**Kick-off: running humanoid robot for track racing**

Robotics laboratories want to enter humanoids in indoor running races, with a machine that they can program, open and repair themselves. We'll build it for them: a two-legged robot with swinging arms that runs on its own, without tether or driver. It carries nothing and needs no gripping hands.

**What it must do**
- Run 1,500 m on a flat, dry indoor track with bends, at 3 m/s.
- Run for 20 minutes on a charge, and recharge in place within 3 hours. The laboratories' equipment is for 50 V nominal.
- Take landings on one foot at 2.5 times its weight.
- Survive a backward fall with its electronics working.

**Size and mass**
- The race class asks for at least 1.6 m standing height. It must also pass upright, with arms hanging, through a door of 900 x 2,000 mm.
- Target mass is 55 kg, ready to run.

**What it must carry**
- Stereo camera, 124 x 26 x 29 mm, two M3 threads 94 mm apart, looking ahead.
- Lidar, 84 mm across and 79 mm high, four M3 threads on a 60 mm circle.
- Two computers, 110 x 110 x 42 mm each.

**Handling and safety**
- It hangs from a gantry between runs, so it needn't stand without power.
- A stop button on the robot and a radio stop must cut the drives, but leave the computers logging. ISO 13850 applies.
- A team must be able to take off a damaged leg at the track with hand tools.

**Business**
- Ten robots a year. This is a premium product: performance and repair come before cost, though mass matters more than either.
- We are a small precision machine shop. Ten a year won't repay hardened moulds or dies, and two fitters build each robot by hand.

---

**What a landing asks of the leg**

I start with the load, because it sizes everything. My piece-by-piece sum soon passes the 55 kg target and settles at 63 kg, so I use 63. That is 618 N of weight, and 1,545 N on one foot at 2.5 times.

With a thigh of 420 mm and a shank of 400 mm, a knee bent by 54 degrees stands 186 mm off the line from hip to ankle. That makes 1,545 x 0.186 = 287 N m; at the 63 degrees that the drawn run reaches in mid-stance it is 1,545 x 0.214 = 331. I choose 360 N m of peak torque for knee and hip pitch.

Sideways, the body's weight acts 135 mm inside the hip centre: 1,545 x 0.135 = 209 N m.

For speed, a knee that folds 90 degrees in 0.2 s averages 7.9 rad/s and peaks near 16. I ask for 1,150 degrees a second, which is 20 rad/s.

**Where the heavy drives sit**

A drive on the knee itself would be simplest. But the bought motor, gears and bearing of that size weigh 1.8 kg, and 1.8 x 0.42² = 0.32 kg m² is a lot to swing at every stride. So the knee drive lies on the hip's pitch axis, inside the thigh's drum, and works the knee through a parallelogram with 85 mm levers.

The price is rod force. At 45 degrees between crank and rod it is 360 / (0.085 x 0.707) = 6.0 kN. A 16 x 14 mm aluminium rod, 420 mm long, buckles at about 14.7 kN, so it holds. Nearer its dead points the controller must taper the knee's torque; full peak is there from 27 to 117 degrees. The crank's stub runs in a spherical bearing beyond the rod, so it isn't overhung.

The ankle gets one axis. A second would add another drive low on the leg, and the track is flat; hip roll has to do the sideways balancing. The ankle drive sits in the knee's hub and works the foot through a second rod on 44 mm levers. That hub limits it to 140 N m. Standing on the forefoot takes 618 x 0.142 = 88 N m, which is fine for a moment, though above the rated 45. A full landing there isn't: 140 / 1,545 puts the limit 90 mm from the ankle. So the heel ends 90 mm behind it, where a landing asks 1,545 x 0.09 = 139 N m; a heel of 120 mm would ask 185. The robot must land on heel or flat foot within that distance, then roll forward as the load falls.

**A tilted hip**

An upright stack of yaw, roll and pitch would put the yaw drives 115 mm behind the hip centres, with the torso behind its own legs. I lean the whole hip by 35 degrees. The yaw drives' seats then lie 25 mm ahead of the hip centres and 236 mm above them, under the torso. The roll drives rise to the rear, 122 mm above hip height at their seats.

The tilt also shares the 209 N m: 171 about the roll axis and 120 about the yaw axis, each against 220 N m of peak. I leave out a waist joint. A cradle holds both yaw drives and is screwed to the torso.

That gives five axes a leg. Each arm has four, to swing against the legs: 18 in all.

**One drive in four sizes**

A strain-wave gear at 50:1 would need the motor to turn at 9,600 rpm for this knee speed, and it dislikes shocks. I take two-stage planetary sets and flat, wide motors:

- Large, for hip pitch and knee: 24 N m x 16 = 384, so 360 N m after losses.
- Medium, for yaw and roll: 15 x 16 = 240, so 220.
- Ankle: 6 x 25 = 150, so 140.
- Small, for the arms: 1.9 x 20 = 38, so 35. A level arm of 4.1 kg with its middle 0.3 m out needs 12 N m, which is the rated torque.

One crossed roller bearing carries each output. Slotted spring pins take the reversing torque between gear set and housing. They have no play, yet give where the holes of a bought ring and our housing miss each other. The driver board lies on the housing's flat back, which cools it. There are no brakes, since the robot may hang when it is off.

**Structure for ten a year**

Castings would need patterns and thicker walls than I can afford in mass. I machine the limbs from 7075-T6. Thigh and shank are each two open halves with 2 mm walls, so a cutter reaches everything, and they close into a box. The knee runs in two ball bearings, 72.5 mm apart between their middles.

The torso is a frame of 6 mm 6061 plates, mostly laser-cut, with thin cross braces front and rear. Its ABS shells are vacuum-formed over one simple tool and carry no load. Covers are printed in PA12. Foot soles and bumpers are cut from sheet.

The lidar stands on the top deck, between two milled cheeks. They carry a ribbed roof, from whose nose the camera looks ahead. The cheeks and the rear hood shade part of the lidar's view. The computers hang inside the side plates.

**Power and cables**

A 14S3P pack of 50 V and 15 Ah lies low in the torso. It feeds a 125 A fuse, a contactor and a power board with a fused branch for each limb. A chopper and resistor take the braking energy when the pack can't.

The stop button, the radio receiver and the resistor's thermostat lie in series with the contactor's coil. The computers have their own supply ahead of the contactor, so they keep running. Buttons, charge socket and leg cable glands sit on a plate on the frame, so no wire is fixed to the shells. The back shell stays threaded on the leg cables until these are disconnected at the hips.

At hip and knee the cables lie in loops like clock springs, 680 and 400 mm long, so that they wind instead of kinking.

**Building it and taking a leg off**

Drives are built on the bench. The cradle comes first, then yaw drive, yaw link, roll drive, roll hub, roll link, pitch drive and inner thigh half. The outer thigh half arrives with knee drive, shank and foot. The torso is lowered on to ledges of two waist brackets; shims fill the play before pins and screws go in. The battery slides in from the front.

For a leg swap, the hip cover and terminal lid come off and the cable is released. Four M4 and three long M5 screws part the thigh, and three more free the knee's inner bearing. The dowels slip out of the inner half, so no press is needed.

**Check against the brief**

- Height: met, just under 1,800 mm against at least 1,600 and a door of 2,000. Width: met, but not with the arms straight down, where the hands would touch the hip covers. The arms hang about 4 degrees outward, which makes 815 mm over the hands against 900.
- Mass: missed. Torso 17, legs 2 x 18.9 and arms 2 x 4.1 make 63 kg against 55. The drives are about half of it.
- 3 m/s over 1,500 m: the knee's 20 rad/s cover the 16 it needs; the other joints' speeds, the run with its bends and the motors' heat are to be tested.
- 20 minutes: at an estimated 25 A, 15 Ah lasts 36 minutes; to be tested. Charging: met, 15 Ah at 8 A takes about two hours of the 3 allowed. 50 V: met, 14 cells at 3.6 V.
- Landing at 2.5 times weight: the drives' peak torques cover it with the knee bent by up to 54 degrees and the force under the ankle. The knee's 331 of 360 N m at 63 degrees, and the ankle's 139 of 140 at the heel's end, are too close on an estimated mass to count as met. On the heel's end with the knee at 54 degrees it is missed: 1,545 x (0.186 + 0.09) = 426 N m; at the drawn 32 degrees the knee needs 314. On the toe, which lies further out, it is missed too. I estimate up to 240 MPa in the foot plate, and 227 MPa in the yaw link, the latter for a 55 kg robot. At 63 kg the link's is 260. Thin 7075-T6 yields at about 500, but the link is cut from a block at least 139 mm thick, for which only about half of that is guaranteed, so it has no sure margin. Fatigue has to be worked out before the legs' release, and both parts are to be tested.
- Backward fall: rubber bumpers on the roll drives take it first; to be tested. The torso then tips back towards the rack's bare rear edge, which needs padding or a sum for that blow. Nothing similar protects the front.
- Camera, lidar and computers: met, drawn at the sizes given and on their own threads, the camera's 94 mm apart and the lidar's on a 60 mm circle. No tether: met. Running without a driver depends on software that is still to be written and tested.
- Gantry: two M8 eyes. Six M3 screws pass the weight into the side plates at 103 N each; to be proof-loaded.
- Stop: missed. Button and radio cut the drives and leave the computers logging, but the chain has a single channel: one contactor that sticks keeps the drives live. Its assessment to ISO 13850 is still to be done.
- Leg removal with hand tools: met by layout. The inner thigh half stays on the hip until its own six M6 screws are undone. The time is to be tested.
- Ten a year without hard tooling: met. Cost: not costed.

**To be done next**

None of this is in the model that follows. The first two hold up its release, the third only that of the legs.

1. Stop: add a second contactor in series, switched by separate contacts of button and receiver, with a safety relay that blocks a restart if either contactor sticks. Their places and cables have to be worked out: the contactor is 48 mm wide, and the widest gap on the shelf is 13.
2. Mass: take out 8 kg and the new contactor's weight, beginning with the large drives, since at 55 kg a landing asks 331 x 55 / 63 = 289 N m of the knee against the 360 I chose. What smaller drives save has to be worked out, and the laboratories asked about any rest.
3. Landing: the toe would take 1,545 x 0.18 = 278 N m, too much for a drive in the knee's hub: will the laboratories accept full landings on heel or flat foot only? On the heel the controller must keep the knee near 32 degrees, and if the mass stays, the heel must get shorter. The yaw link needs an alloy that keeps its strength in thick blocks, such as 7050-T7451, and its fatigue and the foot plate's have to be worked out.

design.py (build123d, millimetres) builds the pieces and their assembly, and ends with product, the parts list, where each made piece names the folder of its shop programs. Its other words: bodies: what moves as one, the first standing still; joins: how the copies of a body hold; joints: a tree, each at 0 in the pose drawn; loops: pins that close a linkage; couples: gears, screws, belts and cables; cables: drawn only; order: each copy with the way it comes from, and how far; show: about six seconds of the product at work; yearly: how many are made in a year; spec: the ratings, loads, sizes and flows of such a product; drives: what moves each axis; tools: tool points with their payload; balances: it walks, flies, swims or balances; tolerances: datums, sizes and fits that matter, by piece. Part 1 of 5:

FILE: design.py
"""Running humanoid with 18 axes. X is the robot's left, -Y is forward, Z is up."""

import functools
import math
from bisect import bisect
from collections import defaultdict
from itertools import accumulate
from types import SimpleNamespace

from build123d import *


# ---- Skeleton. Heights count from the hip centres.
HIP_HEIGHT = 776.9
HIP_X = 135
HIP_TILT = 35  # the yaw axes lean forward, the roll axes rise to the rear
YAW_BACK, YAW_SEAT, ROLL_SEAT = 115, 208, 212  # from the hip centre, in the tilted frame
LEG_PLANE = 55  # outward of the hip centre
THIGH, SHANK, ANKLE_HEIGHT = 420, 400, 52
SHOULDER_X, SHOULDER_Z = 295, 695
ARM_OUT, UPPER_ARM, ELBOW_AHEAD, FOREARM = 30, 290, 12, 335

# Each axis in degrees from upright standing: least, most, and the stride as drawn, right and left.
AXES = {
    "hip yaw": (-45, 45, -6, 4),
    "hip roll": (-30, 35, 3, -7),
    "hip pitch": (-45, 110, 45, -30),
    "knee": (0, 135, 32, 32),
    "ankle": (-45, 45, 18, -9),
    "shoulder pitch": (-120, 120, -44, 22),
    "shoulder roll": (-10, 110, 28, 17),
    "arm yaw": (-90, 90, -13, 9),
    "elbow": (0, 130, 69, 107),
}

# ---- Metric screws: pitch, clearance hole, ISO 4762 head and key
PITCH = {2: 0.4, 2.5: 0.45, 3: 0.5, 4: 0.7, 5: 0.8, 6: 1, 8: 1.25}
CLEAR = {2: 2.4, 2.5: 2.9, 3: 3.4, 4: 4.5, 5: 5.5, 6: 6.6, 8: 9}
HEAD = {2.5: 4.5, 3: 5.5, 4: 7, 5: 8.5, 6: 10, 8: 13}
KEY = {2.5: 2, 3: 2.5, 4: 3, 5: 4, 6: 5, 8: 6}
SLIP, TIGHT, BOND, LEAD_IN = 0.04, 0.03, 0.08, 0.4  # fits on the diameter, and the chamfer before them
RETAINED, KNURL = 0.03, 0.08  # the play of a bearing that is set in retaining compound, and the bite of a knurl
LIGHT_PRESS, PIN_PLAY = 0.02, 0.03  # under a thin bearing ring, and of an f7 pin in a reamed hole
NIP = 0.2  # a clamped bearing ring stands so far out of its seat, which is more than its width may lack
FLOAT, WAVE_SPRING = 0.02, (1, 1.4, 0.2)  # the play of the rotor's rear bearing, which slides; its wave spring fitted, free and thick
SMALL_DOWEL = 4  # locates the shoulder mounts and the feet
DOWEL_PLAY, JIG_PLAY = 0.05, 0.1  # a pair of dowels is tight in one piece and slips into the other, whose holes are reamed so much larger on the mill or in a jig
SPRING_PIN_WALL, SPRING_PIN_SLIT = {3: 0.6, 4: 0.8, 5: 1, 6: 1.2, 8: 1.5}, 0.4  # ISO 8752, and what is left of its slit once it is fitted
SEAM = 0.3  # round printed covers
PANEL_PITCH = 1.5  # of buttons and glands


# ---- Joint drives, one design in four sizes. z = 0 is the mounting face and the output is toward +z
def drive_size(**sizes):
    """A drive's sizes, with the levels along its axis that follow from them."""
    s = SimpleNamespace(**sizes)
    s.register, s.cavity, s.boss, s.rotor = s.body - 6, s.body - 2 * s.wall, s.gear + 3, s.stator - 2 * AIR_GAP
    s.yoke = s.cavity - (s.cavity - s.stator) / 5
    s.coils, s.shoulder = round((s.yoke + s.stator) / 2), min(s.shaft, s.roller[0] + 7)  # the shoulders bear on the inner ring only
    s.play = round(s.body / 1200, 2)  # of the register in its link
    s.tight = round(s.body / 2000, 2)  # of the spigot in the rear housing, which goes on warm; both are turned to IT7, so none is loose
    s.sun = round(s.teeth / (math.sqrt(s.ratio) - 1))
    s.z_lip, s.z_brim, s.z_nose, s.z_rim, s.z_flange, s.z_roller = 3, 2, -1.5, -2, -5, -5.5
    s.z_gear = s.z_roller - s.roller[2]
    s.z_ears, s.z_journal = s.z_gear - s.gear_bolts[1] - 1, s.z_gear + CARRIER_PILOT + 2 * NIP
    s.z_gear_head, s.z_clamp_head = s.z_ears + s.gear_screw, s.z_gear - CARRIER_PLATE + s.clamp_screw
    s.z_end = s.z_gear - CARRIER_PLATE - sum(s.rows) - 8
    s.z_stack, s.z_wall, s.z_back = s.z_end - 2.5, s.z_end - 4, s.z_end - 13 - WAVE_SPRING[0]
    s.z_disc, s.z_magnet, s.z_board = s.z_back + 0.8, s.z_back + 1.5, s.z_back - PAD
    s.z_cover = s.z_board - BOARD - s.board.room - COVER_WALL
    return s


def board_size(**sizes):
    return SimpleNamespace(**{"bay": None, "window": None, "terminals": None, "lamp": None, **sizes})


BOARD, PAD, COVER_WALL, POST_SEAT, PILOT_HEIGHT, AIR_GAP = 1.6, 0.5, 1.5, 4.4, 2, 0.5
CARRIER_PILOT, CARRIER_PLATE, CLAMP_ANGLES, FLANGE_WEB = 3, 3, (60, 120, 240, 300), 4
BACK_WALL, BACK_POST, BACK_CUTTER, LEAD_HOLE, LEAD_TURN, TIE_SCREW, TIE_SUNK = 1.5, (7, 6), 10.5, 6.5, 18, (2, 4), 0.1
ROTOR_DISC, DISC_ROOM, SPINDLE, MAGNET_HOLDER, PLUG_Y = (30, 1.5), (33, 3), 3, (7, 6), 12
# The closed box round a leg driver's terminals: x from, x to, half width and front wall; its rim over the board, its lid's height and screws
LUG_BOX, LUG_RIM, LUG_LID, LUG_LID_BOLTS = (22, 70, 23, 2), 18, 9, [(48, -19), (48, 19)]
# Driver boards, seen from their parts' side. posts: (radius, angle) of each screw; leads: their circle, hole, sleeve and relief; bay: the cut-out (x from, y from, y to) before
# sockets that lie flat, or window: the cover's opening over upright ones; sockets: the cable's start behind each plug; reliefs: under their pins; terminals: M5, for ring lugs; lamp: green while it runs.
LEG_BOARD = board_size(name="Leg", d=140, room=14, posts=[(39, 48), (57, 72), (57, 144), (57, 216), (57, 288), (39, 312)], leads=(130, 4.4, 4.5, 9), phases=(252, 180, 108), sensor=54,
                       bay=(52, -48, 48), sockets={"in": (LUG_BOX[1], PLUG_Y), "on": (LUG_BOX[1], -PLUG_Y), "ankle": (64, -35)}, reliefs=[(22, 40, -24, 24), (34, 46, -43, -27)],
                       terminals={"VBUS": (32, 10), "GND": (32, -10)}, lamp=(47, 32))
ANKLE_BOARD = board_size(name="Ankle", d=94, room=14, posts=[(42, 0), (42, 109), (42, 174), (42, 239)], leads=(81, 3, 3.6, LEAD_HOLE), phases=(200, 135, 70), sensor=40,
                         bay=(8, -60, -18), sockets={"in": (20, -33)}, reliefs=[(-8, 8, -40, -26)])
ARM_BOARD = board_size(name="Arm", d=70, room=7, posts=[(30, 65), (30, 152), (30, 208), (30, 295)], leads=(62, 1.6, 2.3, LEAD_HOLE), phases=(235, 180, 125), sensor=272,
                       window=(17, 39, -22, 22), sockets={"in": (25, 10), "on": (25, -10)}, reliefs=[(19, 31, 4, 16), (19, 31, -16, -4)])
# Bolt circles are (diameter, thread, count), bearings (bore, outside, width), and the ring gear's spring pins (diameter, angles, length).
# stator is its bore, magnets the rotor's; rows are the widths of both gear stages; clamp is the circle, thread and spring pin that join flange and carrier.
LARGE = drive_size(name="Large", body=184, wall=1.5, flange=204, bolts=(194, 5, 8), roller=(90, 106, 8), shaft=94, seal=102,
                   gear=124, teeth=90, rows=(12, 5), gear_bolts=(115, 4, 9), gear_screw=16, gear_dowels=(5, (0, 120, 240), 12),
                   stator=151, stack=12, coil_end=2.5, slots=36, magnets=140, ball=(15, 24, 5), sun_shank=10, spindle=45,
                   clamp=(79, 6, 8), clamp_screw=16, out=94, out_height=11, out_bolts=(81, 6, 6), out_thread=13, pilot=68, recess=63, dowel=5,
                   board=LEG_BOARD, ratio=16, rated=120, peak=360, speed=1150)
MEDIUM = drive_size(name="Medium", body=150, wall=1.5, flange=168, bolts=(159, 4, 6), roller=(70, 100, 13), shaft=78, seal=86,
                    gear=116, teeth=78, rows=(10, 4), gear_bolts=(108, 4, 12), gear_screw=20, gear_dowels=(4, (0, 120, 240), 12),
                    stator=119, stack=12, coil_end=2.5, slots=36, magnets=109, ball=(15, 24, 5), sun_shank=10, spindle=45,
                    clamp=(59, 6, 6), clamp_screw=20, out=78, out_height=11, out_bolts=(61, 6, 6), out_thread=13, pilot=48, recess=43, dowel=5,
                    board=LEG_BOARD, ratio=16, rated=75, peak=220, speed=860)
ANKLE = drive_size(name="Ankle", body=100, wall=2, flange=113, bolts=(106.5, 3, 8), roller=(40, 65, 10), shaft=50, seal=58,
                   gear=78, teeth=54, rows=(11, 5), gear_bolts=(71.5, 3, 6), gear_screw=16, gear_dowels=(4, (0, 120, 240), 12),
                   stator=71, stack=15, coil_end=2.5, slots=24, magnets=62, ball=(12, 21, 5), sun_shank=8, spindle=45,
                   clamp=(30, 4, 6), clamp_screw=16, out=50, out_height=4, out_bolts=(38, 5, 6), out_thread=7.2, pilot=18, recess=12, dowel=4,
                   board=ANKLE_BOARD, ratio=25, rated=45, peak=140, speed=1150)
SMALL = drive_size(name="Small", body=76, wall=1.5, flange=89, bolts=(82.5, 3, 4), roller=(30, 55, 10), shaft=35, seal=42,
                   gear=66, teeth=40, rows=(5, 3), gear_bolts=(60.5, 2.5, 6), gear_screw=16, gear_dowels=(3, (0, 180), 10),
                   stator=55, stack=9, coil_end=1.5, slots=24, magnets=47, ball=(12, 21, 5), sun_shank=8, spindle=35,
                   clamp=(17, 3, 4), clamp_screw=16, out=50, out_height=8, out_bolts=(40, 4, 6), out_thread=6, pilot=25, recess=8, dowel=3,
                   board=ARM_BOARD, ratio=20, rated=12, peak=35, speed=860)
ROTOR_KINDS = {LARGE.ball: "Leg", SMALL.ball: "Arm"}
CABLE_PAIR = 5  # two cables pass a large drive's flange, so far to either side
GROMMETS = {"Hip": (19, 24, 4), "Knee": (11, 14, 4), "Shoulder": (9, 14, 6), "Sensor": (18, 24, 2)}  # bore, hole and panel; each hole passes its plug
LUG_MOUTH = 12
GROMMETS |= {f"Terminal {bore or 'blind'}": (bore, LUG_MOUTH, LUG_BOX[3]) for bore in (0, 6, 8, 10)}
BEND, CABLE_GRIP = 3.125, 4.7  # a fixed cable's least radius in diameters, and the printed jaws that hold one of 5 mm
GUARD_ROOF, GUARD_LIP, GUARD_FROM, BUMPER = 2, (4, 8), 108, (72, 87, 15, 138)  # roll drive's cover: its rim's rise over the roof, its lip, and the angle where they start; its bumper's radii, height and angle
SADDLE_X, SADDLE_BASE, SADDLE_LIFT, CABLE_PILLAR = 10, (12, 1.5), 4.5, 70  # cable ties and clips take the pull off every plug on a moving link

# ---- Pelvis and hips. A SEAT is the plane of a drive's mounting face in its link, an OUT that of the output flange in the next.
CRADLE_R, CRADLE_PLATE, CRADLE_SKIRT, CRADLE_WALL, CRADLE_TOP = 106, 6, 28, 3, 76
CRADLE_LAND, LAND_HALF = 8, 100  # thickens the waist, which the legs twist against each other
CRADLE_SEATS = {side: Plane((side * HIP_X, 0, 0), (0, 1, 0), (0, 0, -1)) for side in (1, -1)}
PELVIS_COVER, PELVIS_BOLTS = (136, 120, 52), [(-36, 0), (36, 0)]
POST_R, POST_ANGLES, WALL_ANGLE = 99.5, (-48, -16, 16, 48), 58
WAIST_PLATE, WAIST_LUG, WAIST_TOP, HIP_DOWEL, HOLLOW_DOWEL = 7, 8, 24, 8, (6.3, 8, 8)
WAIST_LEDGE, WAIST_HOOK, WAIST_SHIM, WAIST_LEAD_IN = (-30, 70, 5), 10, 0.5, 2  # the ledge (y from, y to, height) seats a side plate, which hooks over its upper end
WAIST_BOLTS, WAIST_DOWELS = [(y, 15) for y in (-3, 13, 29, 45)], [(y, 15) for y in (-19, 61)]
YAW_RING, YAW_PLATE, YAW_NECK, YAW_WAIST, YAW_FLANGE = 180, 6, 84, (175, 160), 10
# The yaw link's ribs: thickness at ring and neck, and their front edge (y, z). Its web, which steps forward to (y, z) under the flange
YAW_RIB, YAW_RIB_EDGE, YAW_WEB, YAW_STEP = (2.5, 5), [(88, 187), (140, 142), (172, 50), (205, -102)], 2.5, (188, 160)
YAW_TOP = YAW_SEAT - MEDIUM.out_height
YAW_HEADS = (140, 6.2)  # as far back as this the channel's corners have a small radius, and leave the screws' heads a flat seat
YAW_OUT = Plane((0, YAW_BACK, YAW_TOP), (0, -1, 0), (0, 0, -1)).rotated((0, 0, 30))
YAW_LINK_SEAT = Plane((0, ROLL_SEAT, 0), (0, 0, 1), (0, -1, 0))
ROLL_RING, ROLL_PLATE, ROLL_FLANGE = 212, 14, 9
ROLL_HUB, ROLL_CLEVIS, ROLL_BOLTS = 78, (60, 8, 48), [(x, z) for x in (-18, 18) for z in (24, 49)]
ROLL_DOWELS, ROLL_GAP = [(-22, 36.5), (22, 36.5)], ROLL_PLATE + 0.1
ROLL_ROOT, ROLL_HEADS = 5, 7  # the fillet at the foot of the hub's cheeks, and the room for two screw heads behind the link's end
ROLL_NOTCH = (22, 33)  # width and depth, in the cheeks between both rows of screws
ROLL_HUB_SEAT = Plane.XY.rotated((0, 0, 90))  # the flange's screws lie beside and between the cheeks
ROLL_DOWEL_ZONE = 0.02  # these dowels hold the pitch torque of the hip without play, so their holes are reamed in one set-up to this position
ROLL_POCKETS = (97.5, 10, 10, [(a - 15, a + 15) for a in (90, 135, 225, 270)])  # radius, width, depth and angles
ROLL_END = ROLL_SEAT - MEDIUM.out_height
ROLL_OUT = Plane((ROLL_END, 0, 0), (0, 1, 0), (-1, 0, 0))
ROLL_LINK_SEAT = Plane.XY.offset(-ROLL_PLATE / 2)
YAW_PILLAR, ROLL_PILLAR = (108, 0), (122, 0)  # behind the plugs of the roll and the pitch drive
LEG_CABLE_BOW = [(0, 145, 2), (0, 195, 22), (-10, 236, 72), (-16, 254, 140), (-10, 246, 210), (6, 208, 262)]  # outward of its gland, y, and below it: slack for the hip's whole yaw
DISH, DISH_HEIGHT, DISH_WALL, DISH_BOLTS = 219, 12, 1.2, (100, (33, 180, -33))

# ---- Right leg: X runs down the link, Y forward, Z outward from the plane in which the halves meet
LEG_WALL, LEG_DOWEL = 2, 6
THIGH_R, THIGH_HALF, THIGH_END, THIGH_FRONT, THIGH_BACK, THIGH_EDGE = 110, 47, 344, 152, -6, 8
DRUM, DRUM_TOP, DRUM_FLARE, DRUM_INNER = 210, 88, 26, 35
HIP_BOSS, HIP_FLOOR, KNEE_PLATE = 100, 6, 8
HIP_OUT = Plane.XY.offset(LARGE.out_height - ROLL_PLATE / 2 - LEG_PLANE)
KNEE_SEAT = Plane.XY.rotated((0, 0, -22.5)).offset(39)
THIGH_BOLTS, THIGH_DOWELS = [(150, 107), (328, 140), (116, -54), (298, 1)], [(240, 124), (208, -5)]
DRUM_BOLTS, DRUM_POST = (0, 180, 270), 11  # these screws of the knee drive's flange run through both halves; the crank sweeps the drum's front
# The inner half's floor is a spoked wheel under the crank: skin, level of the ribs' tops, their thickness and angles, and the fillet round the boss
DRUM_SKIN, DRUM_RIB_TOP, DRUM_RIB, DRUM_RIBS, BOSS_FILLET = 2, -17, 3, (0, 45, 90, 135, 180, 225, 270, 312), 4
PLATE_POCKETS = (98, 13, 6.5, [(a + 8, a + 37) for a in range(0, 315, 45)])  # under the knee drive's flange: radius, width, depth and angles
FORK_IN, FORK_OUT, FORK_R, FORK_INNER_R = 31, 44, 65, 37
KNEE_RING_BEARING, KNEE_BEARING = (100, 116, 8), (40, 62, 12)  # J10008 sealed thin section and 6908-2RS
KNEE_RING_Z, KNEE_RETAINER, KNEE_SINK, KNEE_BOLT_TURN = FORK_IN + 0.5, (107, 132, 2.5), 2.24 * 3, 15  # the outer bearing's inner face, and the ring that clamps it
KNEE_WASHER, KNEE_WASHER_BOLTS, JOURNAL_END = (KNEE_BEARING[0] + 5, 3), 18, 6
CRANK_BEARING, CRANK_BALL, CRANK_BOSS = (17, 30, 10), (25, 14), 38  # GE 17 UK holds the far end of each crank
HIP_CABLE, HIP_CLIP, KNEE_CABLE, THIGH_SADDLES = (62, -29), (68, 10), (356, 30), (215, 290)
HIP_CABLE_WAY = [(62, -22.5, -41), (66, -46.5, -16), (89, -38, 20)]  # its corners, through the floor and up to the knee drive
HIP_LOOP = 680  # of cable lie in the dish like a clock spring: 1.2 to 1.7 turns, at a mean radius of 88 to 65
# The ankle's cable lies on its drive's cover like a clock spring: its length, its degrees when slackest, and its radius at hub and rim.
# Over the knee's range its mean radius goes from 46 to 36. It rises from the plug in an arc of KNEE_RISER, is held for KNEE_JAW degrees, and leaves by the lane (radius, level)
KNEE_LOOP, KNEE_LOOP_SLACK, KNEE_LOOP_R, KNEE_RISER, KNEE_JAW, KNEE_LANE = 400, 498, (30, 52.5), (18, 114), 22, (54, 51)
HIP_COVER_HEIGHT, HIP_CROWN, HIP_PILLAR, HIP_EAR, HIP_EAR_TIP = 41, 176, 55, 12, (113, 34)
HIP_VENT, HIP_VENT_ANGLES = (4, 9, 24), (-24, -12, 0, 12, 24)  # a slot's width, foot and top, and where they lie between two ears
KNEE_CAP, KNEE_CAP_HEIGHT, KNEE_CAP_EDGE, KNEE_CAP_BOLTS = 116, 56, 10, 123
KNEE_EAR, KNEE_SPIGOT = (4, 16), 3  # an ear's thickness and its gussets' height
SHANK_HALF, SHANK_R, SHANK_EDGE, ANKLE_R, ANKLE_GAP, ANKLE_FORK = 28, 60, 10, 21, 15, 345
ANKLE_SEAT, SHANK_LAND, SMALL_PLATE = Plane.XY.offset(17), 26.5, 5
SHANK_BOLTS, SHANK_DOWELS = [(-24, 98), (104, 73), (96, -26), (322, -15)], [(40, 86), (215, -18)]
SHIN_FROM, SHIN_TO, SHIN_WIDTH = 140, 228, 20
# Parallelograms: lever, its lead on the shank, pin and its length, bush outside and width, eye, rod depth and thickness, cheeks,
# the stub that reaches across the link to a bearing at the level far, and whether a web ties the clevis to it
KNEE_LINK = SimpleNamespace(name="Knee", size=LARGE, length=THIGH, lever=85, lead=162, pin=12, pin_length=30, bush=(14, 12), eye=26, rod=(16, 14),
                            hub=10, cheek=7.5, face=28, screw=20, stub=28, far=38, web=False)
ANKLE_LINK = SimpleNamespace(name="Ankle", size=ANKLE, length=SHANK, lever=44, lead=90, pin=8, pin_length=24, bush=(10, 10), eye=20, rod=(14, 12),
                             hub=6.5, cheek=6.5, face=13, screw=12, stub=22, far=29, web=True)
WEB_CORNER, WEB_WAIST, WEB_BACK, WEB_SLOT = 6.5, 30, 28, (25.5, 6.2)  # the web's hollows; from the axis, where its two sides flare, and the slot's end with its radius
CRANK_RIB = 5  # stands on a crank that has no web, and stays under the rod
ROD_PLAY, KNEE_PIN, SET_SCREW = 0.5, 40, (3, 5)
STOP_PAD, STOP_LAND = (20, 20, 10), 7

# ---- Foot: X forward and Z up from the ankle
HEEL, TOE, HEEL_R, TOE_R = 90, 180, 50, 56  # the heel ends where the ankle's peak torque still takes a landing
OUTSOLE, MIDSOLE, FOOT_PLATE, FOOT_RIB, SOLE_RIM = 3, 10, 3, 12, 7
FOOT_BASE = OUTSOLE + MIDSOLE - ANKLE_HEIGHT
ADAPTER_WIDTH, ADAPTER_TOE, ADAPTER_SET_SCREW, ADAPTER_DOWELS = 27.8, 6, -10, [(-28, 0), (68, 0)]
ADAPTER_POCKET = (-11, 50, 7.5, 10)  # underneath: x from, x to, half width and depth
RIB_POCKET = (-16, 56, 10, 8.5)  # in the foot plate's rib, under the adapter: x from, x to, half width and corner
ADAPTER_BOLTS = [(x, y) for x, _ in ADAPTER_DOWELS for y in (-8, 8)]
ANKLE_PIN, ANKLE_BUSH, BUSH_FLANGE, ANKLE_WASHER = (12, 50), (14, 12), (20, 1), (5.3, 15, 1.2)  # a ground axle in two PAF 12120; ISO 7093 M5

# ---- Torso
TORSO_HALF, TORSO_DEPTH, TORSO_BOTTOM, TORSO_TOP = 182, 110, 348, 764
SHELL_DEPTH, SHELL_EDGE, SHELL_WALL, SHELL_DRAFT = 40, 24, 1.3, 3
SHELL_CROWN = 0.05  # under the screw heads: the flat face thins less in forming than the flanks
FRAME_HALF, FRAME_DEPTH, FRAME_PLATE = 170, 88, 6
DECKS, TOP_DECK, TOP_DEPTH = (354, 590), 752, 68
DECK_BOLTS, TOP_BOLTS, SHELL_BOLT_X, RAIL_Y = (-78, -34, 34, 78), (-55, 0, 55), 120, 34
BAND, BAND_Y, BAND_BOLTS = (312, 347, 2), -104, (320, 338)
PANEL, PANEL_THICKNESS, PANEL_NOTCH = (394, 586), 1.5, (-45, 560)
COMPUTER, COMPUTER_Z, COMPUTER_BOLTS = (110, 110, 42), 480, 90
BATTERY, BATTERY_BOLT_X, BATTERY_FOOT, BATTERY_RAIL = (186, 104, 160), 102, (97, 52, 4), (108, 12)  # the foot's half sizes and height; a rail's outer x and height
BATTERY_CLAMP, BATTERY_BAR = (101, 7.5), 3  # the screws of the bar before the pack, and its thickness
CHARGE_PORT, CHARGE_SOCKET = (60, 38), 22  # on the pack, and the socket's depth behind the switch plate's face
POWER_BOARD, POWER_BOLT_X, SPACER, SIDE_UNIT_X, UNIT_FOOT = (130, 80), 60, 6, 150, 3
POWER_SOCKETS = {"plus": (54, -10), "minus": (54, 5), "leg": (35, 31), "hip yaw": (13, 30), "arm": (26, -30), "computer": (0, -34), "run": (46, -32), "brake": (-57, 1)}
BRAKE_FUSE = (-48.5, 13.5)
RAIL_UNITS = {"Contactor": (48, 52, 22, 4), "Converter": (58, 28, 3, 4), "Main fuse": (24, 26, 4, 3), "Stop receiver": (28, 22, 3, 3), "Inertial unit": (40, 18, 3, 3),
              "Brake resistor": (28, 24, 3, 3)}
FAN, FAN_X, FAN_BOLTS, EYE_X = (60, 15), 88, 50, 155
SWITCH_Z, SWITCH_PLATE, SWITCH_BOLTS, ON_BUTTON_X, GLAND_X = 630, (56, 36, 4), (-11, 11), 60, 134
BRACE, BRACE_Z, BRACE_BOLTS = (12, 2), (374, 700), (-8, 8)
ARM_CABLE_PORT, SENSOR_PORT, CLIP_REACH = (58, SHOULDER_Z), (-30, 44), 9
RACK_X, RACK_HEIGHT, RACK_BACK, RACK_NOSE, ROOF = 132, 164, 128, 112, 2
ROOF_RIB, ROOF_BEAMS, CHEEK_RIM, CHEEK_SKIN = (3, 12), (-4, 79), 3.5, 1.5  # ribs under the roof, and the cheeks' hollow inner faces
RACK_FOOT_BOLTS, RACK_ROOF_BOLTS, HOOD_BOLTS = (-42, 52), (8, 116), [(-100, 92), (100, 92)]
CAMERA, CAMERA_BOLTS, LIDAR, LIDAR_Y, LIDAR_BOLTS = (124, 26, 29), [(-47, -98), (47, -98)], (84, 42), -18, 60

# ---- Arms. Rows are (x, y0, y1, z0, z1, fullness) along the limb.
SHOULDER_R, SHOULDER_NECK, SHOULDER_BACK, NECK_PLATE, ARM_WALL = 49, 55, -40, 6, 2
SHOULDER_SEAT = Plane.XY.offset(37)
SHOULDER_OUT = Plane((SHOULDER_NECK, 0, 0), (0, 0, 1), (-1, 0, 0))
SHOULDER_BOLTS, MOUNT_DOWELS = [(41, -30), (41, 30)], [(-42, 0), (42, 0)]
MOUNT_LENGTH = SHOULDER_X - SHOULDER_NECK - SMALL.out_height + SMALL.z_flange - FRAME_HALF - FRAME_PLATE
YOKE_END, YOKE_FACE, YOKE_DISC, YOKE_STEP, COWL_SLOT = 90, 50, (75, 3), (54, 38), (4, 10)
YOKE_ROWS = [(-52, -52, 52, -53, 53, 7), (25, -46, 64, -53, 53, 5), (55, -30, 73, -51, 51, 3), (YOKE_END, -16, 76, -46, 46, 2)]
YOKE_OUT = SHOULDER_SEAT.offset(SMALL.out_height)
YOKE_FOOT = Plane((YOKE_END, ARM_OUT, 0), (0, 1, 0), (1, 0, 0))
YOKE_PLATE, YOKE_BOLTS = 4, [(69, 10), (69, 42)]
SLEEVE, SLEEVE_LENGTH, SLEEVE_FLOOR, SLEEVE_BOLTS, SLEEVE_WINDOW = 91, 100, 3, 62, (40, 82)
SLEEVE_RIM, SLEEVE_SPIGOT, SLEEVE_PIN, SLEEVE_DOWEL, YAW_SKIRT = 11, (44, 3), 5, [(SLEEVE_BOLTS / 2, 0)], 36
ELBOW_NECK = UPPER_ARM - YOKE_END - SLEEVE_LENGTH + SMALL.z_flange - SMALL.out_height
ELBOW_ROWS = [(-ELBOW_NECK, -53, 29, -41, 41, 2), (-54, -53, 25, -43, 41, 2.8), (-38, -53, 34, -45, 42, 4), (-22, -53, 46, -47, 44, 5), (51, -51, 51, -48, 45, 5)]
ELBOW_SEAT, ELBOW_SWEEP = Plane.XY.rotated((0, 0, 180)).offset(26), 54
ELBOW_OUT = Plane((-ELBOW_NECK, -ELBOW_AHEAD, 0), (0, 0, -1), (1, 0, 0))
ELBOW_BOLTS = [(-65, -30), (-65, 4)]
ROOT_END, ROOT_FACE = 84, 45
ROOT_ROWS = [(-46, -46, 46, 14, 47, 4), (25, -49, 38, -5, 46, 3.5), (54, -47, 22, -30, 43, 2.5), (ROOT_END, -44, 20, -32, 32, 2)]
ROOT_OUT = Plane.XY.offset(ELBOW_SEAT.origin.Z + SMALL.out_height)
ROOT_SOCKET = Plane((ROOT_END, -ELBOW_AHEAD, 0), (0, 1, 0), (1, 0, 0))
ELBOW_CAP = 54
ROOT_POCKET = (34.5, 11, 5.5, (85, 295))  # round the output flange, away from the tube: radius, width, depth and angles
TUBE, TUBE_WALL, WRIST, TUBE_SPIGOT, BALL, BALL_SOCKET = 63, 1.5, 38, (56, 25), 78, 12
TUBE_LENGTH = FOREARM - ROOT_END - BALL_SOCKET


# ---- Lofted skins
def section(x, y0, y1, z0, z1, n, mid, slope, side):
    """The outline across X at x: y0 to y1 wide at height mid, z0 to z1 high. n: 2 an ellipse, 3 full, 6 nearly square; (above, below) if they differ. Both halves lean in from mid by slope, the draft."""
    y, half, edges = (y0 + y1) / 2, (y1 - y0) / 2, []
    for high, power in zip((z1 - mid, z0 - mid), n if isinstance(n, tuple) else (n, n)):
        if abs(high) < 1e-6:
            edges.append(Edge.make_line((x, y1, mid), (x, y0, mid)))
            continue
        lean = min(slope * abs(high), 0.6 * half)
        turns = [k * math.pi / 400 for k in range(401)]
        rise = [abs(math.sin(t)) ** (2 / power) if 0 < k < 400 else 0 for k, t in enumerate(turns)]
        fine = [Vector(x, y + (half - lean * r) * math.copysign(abs(math.cos(t)) ** (2 / power), math.cos(t)), mid + high * r) for t, r in zip(turns, rise)]
        run = [0, *accumulate((b - a).length for a, b in zip(fine, fine[1:]))]
        spots = [(bisect(run, s := run[-1] * k / 12) - 1, s) for k in range(1, 12)]
        points = [fine[0], *(fine[i] + (fine[i + 1] - fine[i]) * ((s - run[i]) / (run[i + 1] - run[i])) for i, s in spots), fine[-1]]
        ways = [Vector(0, -lean, way * high).normalized() * (run[-1] / 12) for way in (1, -1)]
        edges.append(Edge.make_spline(points, ways, parameters=list(range(13)), scale=False))
    return Wire([edges[side < 0], Edge.make_line((x, y0, mid), (x, y1, mid))] if side else edges)


def rounded(s, depth, how):
    """Rows that close the end s over depth: a "dome", a barrel about "y" or "z" (which narrows at its tip, for draft), or "flat" with an edge of that radius."""
    x, y0, y1, z0, z1, n, mid = s
    y, out = (y0 + y1) / 2, []
    for f in (0.12, 0.2, 0.3, 0.4, 0.5, 0.6, 0.7, 0.8, 0.87, 0.93, 0.97, 0.99, 1):
        fy, fz = {"dome": (f, f), "y": (1, f), "z": (f, 1 - (1 - f) ** 4 * 1.3), "flat": (1, 1)}[how]
        edge = abs(depth) * (1 - f) * (how == "flat")
        out.append((x + depth * (1 - math.sqrt(1 - f * f)), y + (y0 - y) * fy + edge, y + (y1 - y) * fy - edge, mid + (z0 - mid) * fz + edge, mid + (z1 - mid) * fz - edge, n, mid))
    return out


def even(rows):
    """Rows at even steps, on curves that pass through the given ones and never overshoot them: a loft through uneven sections bulges."""
    flat = [(*r[:5], *(r[5] if isinstance(r[5], tuple) else (r[5], r[5])), r[6]) for r in rows]
    steps = [math.hypot(b[0] - a[0], max(abs(v - u) for u, v in zip(a[1:5], b[1:5]))) for a, b in zip(flat, flat[1:])]
    rates = [[(v - u) / h for u, v in zip(a, b)] for a, b, h in zip(flat, flat[1:], steps)]
    slopes = [rates[0], *([2 * p * q / (p + q) if p * q > 0 else 0 for p, q in zip(a, b)] for a, b in zip(rates, rates[1:])), rates[-1]]
    out, count = [], 40
    for i in range(count):
        s, k = i * sum(steps) / (count - 1), 0
        while k < len(steps) - 1 and s > steps[k]:
            s, k = s - steps[k], k + 1
        t, h = s / steps[k], steps[k]
        r = [(1 + 2 * t) * (1 - t) ** 2 * a + t * (1 - t) ** 2 * h * p + t * t * (3 - 2 * t) * b + t * t * (t - 1) * h * q for a, b, p, q in zip(flat[k], flat[k + 1], slopes[k], slopes[k + 1])]
        out.append((*r[:5], (r[5], r[6]), r[7]))
    return out


def laid(rows, wall, start, end, past):
    rows = [(*r[:5], r[5] if len(r) > 5 else 2.5, r[6] if len(r) > 6 else (r[3] + r[4]) / 2) for r in rows]
    if wall:
        slope = lambda k, i: (rows[min(k + 1, len(rows) - 1)][i] - rows[max(k - 1, 0)][i]) / (rows[min(k + 1, len(rows) - 1)][0] - rows[max(k - 1, 0)][0])
        rows = [(r[0], *(r[i] + wall * math.hypot(1, slope(k, i)) * (1 if i % 2 else -1) for i in range(1, 5)), *r[5:]) for k, r in enumerate(rows)]
    for way, how in ((1, start), (-1, end)):
        first, rest = (rows[0], rows[1:]) if way > 0 else (rows[-1], rows[-2::-1])
        first = (first[0] + way * (wall if how else -past * bool(wall)), *first[1:])
        rows = ((rounded(first, way * max(how[0] - wall, 1), how[1]) if how else [first]) + rest)[::way]
    return even(rows)


def body(rows, wall=0.0, start=None, end=None, side=0, past=1.0, draft=1.5, at=Plane.XY):
    """A smooth solid along X through rows (x, y0, y1, z0, z1, n, mid); n and mid may be left off; mid = z0 (a flat bottom) is for solid bodies with square or dome ends only.
    start, end: (depth, "dome", "y", "z" or "flat") closes that end inside the first or last x, round or with an edge radius, and the next row lies further in than depth; None cuts it square and leaves it open.
    With wall: the room inside, which runs past an open end. side: 1 or -1 gives only what lies above or below mid; a room then reaches 1 past it, so that a half shell is the one less the other. at: where X, Y and Z lie."""
    rows = [(*r[:6], r[6] - side * bool(wall)) for r in laid(rows, wall, start, end, past)]
    near = [(rows[max(k - 1, 0)], rows[min(k + 1, len(rows) - 1)]) for k in range(len(rows))]
    steep = [min(math.hypot(1, max(abs(b[1] - a[1]), abs(b[2] - a[2])) / (b[0] - a[0])), 4) for a, b in near]
    return Solid.make_loft([at * section(*r, math.tan(math.radians(draft)) * s, side) for r, s in zip(rows, steep)])


# ---- Outlines and features that many pieces share
def at_angle(radius, angle):
    return radius * math.cos(math.radians(angle)), radius * math.sin(math.radians(angle))


def polar(d, count, start=None):
    """Evenly spaced places on a circle, half a step off the X axis unless a start is given."""
    return [at_angle(d / 2, (180 / count if start is None else start) + 360 * k / count) for k in range(count)]


def corners(x, y):
    return [(i * x, j * y) for i in (-1, 1) for j in (-1, 1)]


def belt(wheels, inset=0):
    """The outline of lines and arcs that runs anticlockwise round circles (x, y, radius); a negative radius is a hollow."""
    wheels = [(Vector(x, y), r - inset) for x, y, r in wheels]
    normals = []
    for (a, ra), (b, rb) in zip(wheels, wheels[1:] + wheels[:1]):
        normals.append(math.atan2((b - a).Y, (b - a).X) - math.acos((ra - rb) / (b - a).length))
    edges = []
    for k, (centre, r) in enumerate(wheels):
        (ahead, r_ahead), come, go = wheels[(k + 1) % len(wheels)], normals[k - 1], normals[k]
        sweep_angle = (go - come) % math.tau if r > 0 else -((come - go) % math.tau)
        rays = [Vector(math.cos(t), math.sin(t)) for t in (come, come + sweep_angle / 2, go)]
        edges += [Edge.make_three_point_arc(*(centre + ray * r for ray in rays)), Edge.make_line(centre + rays[2] * r, ahead + rays[2] * r_ahead)]
    return Face(Wire(edges))


def oblong(x0, x1, y0, y1, r=0):
    if r:
        return belt([(x0 + r, y0 + r, r), (x1 - r, y0 + r, r), (x1 - r, y1 - r, r), (x0 + r, y1 - r, r)])
    return polygon([(x0, y0), (x1, y0), (x1, y1), (x0, y1)])


def polygon(points):
    return Face(Wire.make_polygon(points))


def disc(d, at=(0, 0)):
    return Face(Wire.make_circle(d / 2, Plane((*at, 0))))


def arc_slot(radius, width, start, end):
    arc = Edge.make_three_point_arc(*(at_angle(radius, angle) for angle in (start, (start + end) / 2, end)))
    return Face(Wire([arc]).offset_2d(width / 2))


def eased(outline, radius, less=(), plus=()):
    """An outline with others added or taken away, and every corner that this leaves rounded for the cutter."""
    face = outline.fuse(*plus) if plus else outline
    face = max((face.cut(*less) if less else face).faces(), key=lambda f: f.area)
    sharp = []
    for vertex in face.vertices():
        ways = [e.tangent_at(t) for e in face.edges() for t in (0, 1) if (e.position_at(t) - Vector(vertex)).length < 1e-4]
        if abs(ways[0].dot(ways[1])) < 0.999:
            sharp.append(vertex)
    return face.fillet_2d(radius, sharp)


def room(wheels, wall, radius, less, ledge=0):
    """What a cutter of that radius clears inside a belt's wall, round posts and other outlines that stay. A deeper step leaves a ledge."""
    centres = belt(wheels, wall + ledge + radius).cut(*(Face(face.outer_wire().offset_2d(radius + ledge / 2)) for face in less))
    return Face(max(centres.faces(), key=lambda f: f.area).outer_wire().offset_2d(radius))


def round_room(d, radius, islands):
    """What a cutter of that radius clears inside a circle, round islands (diameter, place) that stay."""
    centres = disc(d - 2 * radius).cut(*(disc(across + 2 * radius, at) for across, at in islands))
    return [Face(face.outer_wire().offset_2d(radius), [wire.offset_2d(-radius) for wire in face.inner_wires()]) for face in centres.faces() if face.area > 1]


def slab(outline, z0, z1, mode=Mode.ADD, on=Plane.XY):
    extrude(on.offset(z0) * outline, abs(z1 - z0), dir=on.z_dir * math.copysign(1, z1 - z0), mode=mode)


def pocket(outline, z0, z1, on=Plane.XY):
    slab(outline, z0, z1, Mode.SUBTRACT, on)


def bosses(d, z0, z1, spots=((0, 0),), on=Plane.XY, mode=Mode.ADD):
    with Locations(*[on.location * Pos(x, y, (z0 + z1) / 2) for x, y in spots]):
        Cylinder(d / 2, abs(z1 - z0), mode=mode)


def holes(d, z0, z1, spots=((0, 0),), on=Plane.XY):
    bosses(d, z0, z1, spots, on, Mode.SUBTRACT)


def tapped(m, z0, z1, spots, on=Plane.XY):
    """Blind threads from z0 to z1, drilled two pitches deeper."""
    holes(m, z0, z1, spots, on)
    holes(m - PITCH[m], z0, z1 + math.copysign(2 * PITCH[m], z1 - z0), spots, on)


def seat(d, z0, z1, at=(0, 0), on=Plane.XY):
    """A bore with a lead-in at its mouth, z0."""
    holes(d, z0, z1, [at], on)
    with Locations(on.location * Pos(*at, z0) * Rot(180 * (z1 < z0), 0, 0)):
        Cone(d / 2 + LEAD_IN, d / 2, LEAD_IN, align=(Align.CENTER, Align.CENTER, Align.MIN), mode=Mode.SUBTRACT)


def chamfered(profile):
    """The (radius, z) corners of a profile of (diameter, z) or (diameter, z, chamfer)."""
    points, out = [Vector(p[0] / 2, p[1]) for p in profile], []
    for k, p in enumerate(points):
        beside = (points[k - 1], points[(k + 1) % len(points)])
        out += [p + (q - p).normalized() * profile[k][2] for q in beside] if len(profile[k]) > 2 else [p]
    return [(p.X, p.Y) for p in out]


def turned(profile, mode=Mode.ADD):
    revolve(Plane.XZ * polygon(chamfered(profile)), Axis.Z, mode=mode)


def drive_seat(size, on, plate):
    """What a link has for a drive's housing: the bore for its register and the tapped bolt circle."""
    circle, m, count = size.bolts
    seat(size.register, 0, plate, on=on)
    holes(m, 0, plate, polar(circle, count), on)


def output_seat(size, on, plate, bore=None, sunk=0):
    """What a link has for an output flange: pilot bore, dowel hole and bolt circle."""
    circle, m, count = size.out_bolts
    seat(size.pilot, 0, bore or plate, on=on)
    holes(size.dowel, 0, 5.5 if sunk else plate, [(circle / 2, 0)], on)
    holes(CLEAR[m], 0, plate, polar(circle, count), on)
    if sunk:
        holes(HEAD[m] + 0.5, plate, plate + sunk, polar(circle, count), on)


def facing(plane):
    """The same plane, looking the other way."""
    return Plane(plane.origin, plane.x_dir, -plane.z_dir)


def handed(part, hand, about=Plane.XY):
    """A piece as drawn (hand = 1) or its mirror image (hand = -1)."""
    return part if hand > 0 else mirror(part, about)


# ---- Standard parts
def make_screw(m, length):
    """ISO 4762 socket cap screw."""
    with BuildPart() as screw:
        bosses(m, -length, 0)
        bosses(HEAD[m], 0, m)
        pocket(polygon(polar(KEY[m] / math.cos(math.pi / 6), 6)), m / 2, m)
    return screw.part


def make_button_screw(m, length):
    """ISO 7380 button head screw."""
    with BuildPart() as screw:
        turned([(0, -length), (m, -length), (m, 0), (1.9 * m, 0), (1.9 * m, 0.1 * m), (1.5 * m, 0.35 * m), (0.9 * m, 0.55 * m), (0, 0.55 * m)])
        pocket(polygon(polar(0.75 * m, 6)), 0.2 * m, m)
    return screw.part


def make_countersunk_screw(m, length):
    """ISO 10642 countersunk socket screw."""
    with BuildPart() as screw:
        turned([(0, -length), (m, -length), (m, -0.62 * m), (2.24 * m, 0), (0, 0)])
        pocket(polygon(polar(0.75 * m, 6)), -0.4 * m, 0)
    return screw.part


def make_set_screw(m, length):
    """ISO 4026 set screw."""
    with BuildPart() as screw:
        turned([(0, -length), (m, -length, 0.12 * m), (m, 0), (0, 0)])
        pocket(polygon(polar(0.58 * m, 6)), -0.65 * m, 0)
    return screw.part


def make_pin(d, length):
    with BuildPart() as pin:
        turned([(0, 0), (d, 0, LEAD_IN), (d, length, LEAD_IN), (0, length)])
    return pin.part


def make_spring_pin(d, length):
    """ISO 8752 slotted spring pin as it sits, with its slit toward +Y. It is 0.3 to 0.8 oversize until it is driven in."""
    bore = d - 2 * SPRING_PIN_WALL[d]
    with BuildPart() as pin:
        turned([(bore, 0), (d + TIGHT, 0, LEAD_IN), (d + TIGHT, length, LEAD_IN), (bore, length)])
        pocket(oblong(-SPRING_PIN_SLIT / 2, SPRING_PIN_SLIT / 2, 0, d), 0, length)
    return pin.part


def make_ring(bore, outside, width):
    """Bearing rings, washers, spacers, panel nuts, hollow dowels and encoder discs."""
    with BuildPart() as ring:
        bosses(outside, 0, width)
        holes(bore, 0, width)
    return ring.part


def make_bush(pin, outside, width, flange=None):
    """A wrapped plain bush. Its outside is oversize until it is pressed in; its bore is as fitted, in the middle of the maker's limits."""
    with BuildPart() as bush:
        bosses(outside + TIGHT, 0, width)
        if flange:
            bosses(flange[0], width - flange[1], width)
        holes(pin + 0.02, 0, width)
    return bush.part


def make_inner_ring(bore, outside, width):
    return make_ring(bore, bore + 0.32 * (outside - bore), width)


def make_outer_ring(bore, outside, width):
    """With the room of the balls or rollers"""
    return make_ring(bore + 0.32 * (outside - bore) + 0.1, outside, width)


def make_crank_bearing_outer():
    _, outside, width = CRANK_BEARING
    with BuildPart() as ring:
        bosses(outside, -width / 2, width / 2)
        Sphere((CRANK_BALL[0] + SLIP) / 2, mode=Mode.SUBTRACT)
    return ring.part


def make_crank_bearing_inner():
    ball, width = CRANK_BALL
    with BuildPart() as ring:
        Sphere(ball / 2)
        bosses(2 * ball, -width / 2, width / 2, mode=Mode.INTERSECT)
        holes(CRANK_BEARING[0], -width, width)
    return ring.part


def make_encoder_magnet():
    """In its holder, which sits on the spindle."""
    d, length = MAGNET_HOLDER
    with BuildPart() as magnet:
        bosses(d, 0, length)
        holes(SPINDLE, length / 2, length)
    return magnet.part


def make_insert():
    """Heat-set insert M3."""
    with BuildPart() as insert:
        bosses(4, -6, 0)
        holes(3, -6, 0)
    return insert.part


def make_wave_spring(s):
    """Under the outer ring of the rotor's rear bearing, at its free height."""
    (fitted, free, thickness), outside = WAVE_SPRING, s.ball[1] - 0.2
    crests = [(outside * (k - 2) / 4, (fitted - free) / 2 + (free - thickness) * (k % 2)) for k in range(5)]
    with BuildPart() as spring:
        slab(polygon(crests + [(x, z + thickness) for x, z in crests[::-1]]), -outside, outside, on=Plane.XZ)
        bosses(outside - 0.1, -free, 2 * free, mode=Mode.INTERSECT)
        holes(s.ball[1] - 3, -free, 2 * free)
    return spring.part


def make_nut(m, flats, height):
    with BuildPart() as nut:
        slab(polygon(polar(flats / math.cos(math.pi / 6), 6)), 0, height)
        holes(m, 0, height)
    return nut.part


def make_lifting_eye():
    """DIN 580 M8."""
    with BuildPart() as eye:
        bosses(8, -13, 0)
        bosses(20, 0, 6)
        with Locations(Pos(0, 0, 19) * Rot(0, 90, 0)):
            Torus(14, 4)
    return eye.part


def make_pillar(length, stud):
    """Hexagon pillar, M5 male and female."""
    with BuildPart() as pillar:
        slab(polygon(polar(9.2, 6)), 0, length)
        bosses(5, -stud, 0)
        holes(5, length - 12, length)
    return pillar.part


def make_ankle_pin():
    """Hardened and ground shaft, tapped at both ends."""
    d, half = ANKLE_PIN[0] - PIN_PLAY, ANKLE_PIN[1] / 2
    with BuildPart() as pin:
        turned([(0, -half), (d, -half, LEAD_IN), (d, half, LEAD_IN), (0, half)])
        for end in (-1, 1):
            holes(5, end * half, end * (half - 12))
    return pin.part

# ---- Joint drives
def front_housing_profile(s):
    c, register, spigot, bearing, step, end = LEAD_IN, s.register - s.play, s.cavity + s.tight, s.roller[1] + RETAINED, s.z_gear + NIP, s.z_gear - 2.5
    return [(s.seal, s.z_nose, c), (s.register - 4, s.z_nose), (s.register - 4, s.z_lip), (register, s.z_lip, c), (register, 0), (s.flange, 0),
            (s.flange, s.z_rim), (spigot, s.z_rim), (spigot, s.z_flange, 0.3), (s.boss, s.z_flange), (s.boss, end), (s.gear, end, c),
            (s.gear, step), (bearing, step, c), (bearing, s.z_roller), (s.seal, s.z_roller)]


def gear_dowel_spots(s):
    return [at_angle(s.gear_bolts[0] / 2, angle) for angle in s.gear_dowels[1]]


def tie_spots(s):
    """Two screws between the mounting holes clock both housings and keep them together."""
    return polar(s.bolts[0], 2, 360 / s.bolts[2])


def clamp_spots(s):
    return [at_angle(s.clamp[0] / 2, angle) for angle in CLAMP_ANGLES]


def clamp_dowel_spots(s):
    return polar(s.roller[0] - s.clamp[2] - 3, 2, 0)


def post_spots(board):
    return [at_angle(*post) for post in board.posts]


def lead_spots(board, d=None, turn=0):
    """The three phase leads and the thermistor's, on the board or on another circle."""
    return [at_angle((d or board.leads[0]) / 2, angle + turn) for angle in (*board.phases, board.sensor)]


def make_front_housing(s):
    """Carries the seal, the output bearing and the ring gear, which presses that bearing's outer ring.
    Its spigot is turned with the bearing's seat and is tight in the rear housing, so that both rotor bearings stand in line."""
    (circle, m, count), tie = s.gear_bolts, TIE_SCREW[0]
    sink = 1.12 * tie + TIE_SUNK
    with BuildPart() as housing:
        turned(front_housing_profile(s))
        holes(CLEAR[s.bolts[1]], s.z_rim, 0, polar(s.bolts[0], s.bolts[2]))
        holes(CLEAR[m], s.z_gear, s.z_nose, polar(circle, count))
        holes(HEAD[m] + 0.5, s.z_gear_head, s.z_nose, polar(circle, count))
        holes(s.gear_dowels[0], s.z_gear, s.z_nose, gear_dowel_spots(s))
        holes(CLEAR[tie], s.z_rim, 0, tie_spots(s))
        with Locations(*tie_spots(s)):
            Cone(0, sink, sink, align=(Align.CENTER, Align.CENTER, Align.MAX), mode=Mode.SUBTRACT)
        if s is LARGE:
            pocket(cable_notch(s), s.z_rim, 0)
    return housing.part


def cable_notch(s):
    return oblong(s.body / 2 + 0.5, s.flange / 2 + 6, -CABLE_PAIR - 5, CABLE_PAIR + 5, 5.2)


def cable_slot(half=11.5):
    """In a link, under that notch: a cable's ring lugs, 10 wide, and its signal plug pass through it one by one."""
    return oblong(LARGE.body / 2 - 1, LARGE.body / 2 + 10, -half, half, 5.2)


def rear_housing_profile(s):
    c, bearing, width, (recess, deep), ledge = LEAD_IN, s.ball[1] + FLOAT, s.ball[2] + WAVE_SPRING[0], DISC_ROOM, s.cavity - 2
    can = [(s.body, s.z_flange), (s.body, s.z_back, c)]
    if s is ANKLE:
        journal, end = s.body + LIGHT_PRESS, ANKLE_SEAT.origin.Z - KNEE_RING_Z - KNEE_RING_BEARING[2]
        can = [(journal, s.z_flange), (journal, end), (s.body - 0.4, end - 1), (s.body - 0.4, s.z_back, c)]
    return [(s.cavity, s.z_rim, 0.3), (s.flange, s.z_rim), (s.flange, s.z_flange), *can, (recess, s.z_back), (recess, s.z_back + deep),
            (bearing - 3, s.z_back + deep), (bearing - 3, s.z_wall - width), (bearing, s.z_wall - width), (bearing, s.z_wall, c),
            (ledge, s.z_wall), (ledge, s.z_stack), (s.cavity, s.z_stack)]


def board_reliefs(board, depth, on=Plane.XY):
    """Room under a driver board for its soldered pins and the motor's leads."""
    holes(board.leads[3], 0, depth, lead_spots(board), on)
    for relief in board.reliefs:
        pocket(oblong(*relief, BACK_CUTTER / 2), 0, depth, on)


def make_rear_housing(s):
    """Holds the stator and the rear rotor bearing, and cools the driver board on its flat back. The ankle drive's is the knee's outer journal too."""
    (post, high), posts, boss, back = BACK_POST, post_spots(s.board), DISC_ROOM[0] + 3, facing(Plane.XY.offset(s.z_back))
    inside = s.cavity - 2.6
    floors = round_room(inside - 0.6, BACK_CUTTER / 2, [(boss + 0.6, (0, 0))] + [(post, at) for at in posts])
    with BuildPart() as housing:
        turned(rear_housing_profile(s))
        pocket(disc(inside).cut(disc(boss)).face(), s.z_back + high, s.z_wall)
        for floor in floors:
            pocket(floor, -BACK_WALL, -high, back)
        holes(CLEAR[s.bolts[1]], s.z_flange, s.z_rim, polar(s.bolts[0], s.bolts[2]))
        holes(TIE_SCREW[0], s.z_flange, s.z_rim, tie_spots(s))
        holes(3, 0, -high, posts, back)
        board_reliefs(s.board, -high, back)
        if s is LARGE:
            holes(LEAD_HOLE, 0, -high, lead_spots(s.board, s.coils, LEAD_TURN), back)
            pocket(cable_notch(s), s.z_flange, s.z_rim)
    return housing.part


def rotor_hub_profile(s):
    c, journal, width, spigot, collar = LEAD_IN, s.ball[0] - RETAINED, s.ball[2], s.magnets - BOND, s.ball[0] + 2
    tail, front, back, disc_seat = s.sun_shank + 2 - RETAINED, s.z_end - 0.5, s.z_wall + 0.5, s.z_disc + ROTOR_DISC[1]
    return [(s.sun_shank, s.z_end + width, c), (journal, s.z_end + width, c), (journal, s.z_end), (collar, s.z_end), (collar, front), (spigot, front, 0.3),
            (spigot, s.z_stack), (s.magnets + 4, s.z_stack), (s.magnets + 4, back), (collar, back), (collar, s.z_wall), (journal, s.z_wall),
            (journal, disc_seat, 0.3), (tail, disc_seat), (tail, s.z_disc), (s.sun_shank, s.z_disc)]


def make_rotor_hub(s):
    """Its shoulder sets the magnets level with the stator's stack."""
    with BuildPart() as hub:
        turned(rotor_hub_profile(s))
        holes(round(0.28 * s.magnets), s.z_wall, s.z_end, polar(round(0.64 * s.magnets), 6))
    return hub.part


def output_flange_profile(s):
    c, top, journal = LEAD_IN, s.out_height + PILOT_HEIGHT, s.roller[0] - RETAINED
    brim = [(s.out, s.z_brim), (s.shaft, s.z_brim)] if s.out > s.shaft else []
    foot = [(s.shaft, s.z_roller + 0.5, 0.3), (s.shoulder, s.z_roller + 0.5), (s.shoulder, s.z_roller)] if s.shaft > s.shoulder else [(s.shaft, s.z_roller, c)]
    return [(0, top), (s.pilot - SLIP, top, c), (s.pilot - SLIP, s.out_height), (s.out, s.out_height, c), *brim, *foot,
            (journal, s.z_roller), (journal, s.z_journal, c), (0, s.z_journal)]


def make_output_flange(s):
    """Four screws clamp the bearing's inner ring between it and the carrier, which it doesn't touch; two spring pins take the torque."""
    (circle, m, count), (_, clamp, dowel) = s.out_bolts, s.clamp
    with BuildPart() as flange:
        turned(output_flange_profile(s))
        holes(s.recess, s.z_journal + FLANGE_WEB, s.out_height + PILOT_HEIGHT)
        holes(SPINDLE, s.z_journal, s.out_height)
        holes(CLEAR[clamp], s.z_journal, s.out_height, clamp_spots(s))
        holes(HEAD[clamp] + 0.5, s.z_clamp_head, s.out_height + PILOT_HEIGHT, clamp_spots(s))
        holes(dowel, s.z_journal, s.z_journal + dowel + 1, clamp_dowel_spots(s))
        if s.out > s.shaft:
            holes(m, s.z_brim, s.out_height, polar(circle, count))
            holes(s.dowel, s.z_brim, s.out_height, [(circle / 2, 0)])
        else:
            tapped(m, s.out_height, s.out_height - s.out_thread, polar(circle, count))
            holes(s.dowel, s.out_height - s.dowel - 2, s.out_height, [(circle / 2, 0)])
    return flange.part


def plug_bay(board):
    x, y0, y1 = board.bay
    return oblong(x, board.d, y0, y1, 1)


def lug_box(z0, z1, room_from, room_to, rim, on=Plane.XY):
    """The walls and screw posts that the terminal box and its lid share, each with half of both cable mouths at its rim."""
    x0, x1, half, front = LUG_BOX
    slab(oblong(x0, x1, -half, half, 2.5), z0, z1, on=on)
    pocket(oblong(x0 + COVER_WALL, x1 - front, COVER_WALL - half, half - COVER_WALL, 1), room_from, room_to, on)
    bosses(7.5, z0, z1, LUG_LID_BOLTS, on)
    holes(LUG_MOUTH, x1 - front, x1, [(-PLUG_Y, rim), (PLUG_Y, rim)], Plane(on.location * Plane.YZ.location))


def make_terminal_lid():
    """Shuts a leg driver's terminals in, and clamps the cables in their grommets"""
    with BuildPart() as lid:
        lug_box(0, LUG_LID, 0, LUG_LID - COVER_WALL, 0)
        holes(CLEAR[3], 0, LUG_LID, LUG_LID_BOLTS)
    return lid.part


def knee_riser():
    """The ankle cable's way from its plug to the hub of its loop, seen from the drive's cover."""
    (x, y), (radius, turn) = ANKLE_BOARD.sockets["in"], KNEE_RISER
    arc = Edge.make_three_point_arc(*(Vector(x, y + radius) + at_angle(radius, angle - 90) for angle in (0, turn / 2, turn)))
    return Wire([arc, Edge.make_line(arc @ 1, arc @ 1 - (arc % 1) * (arc @ 1).dot(arc % 1))])
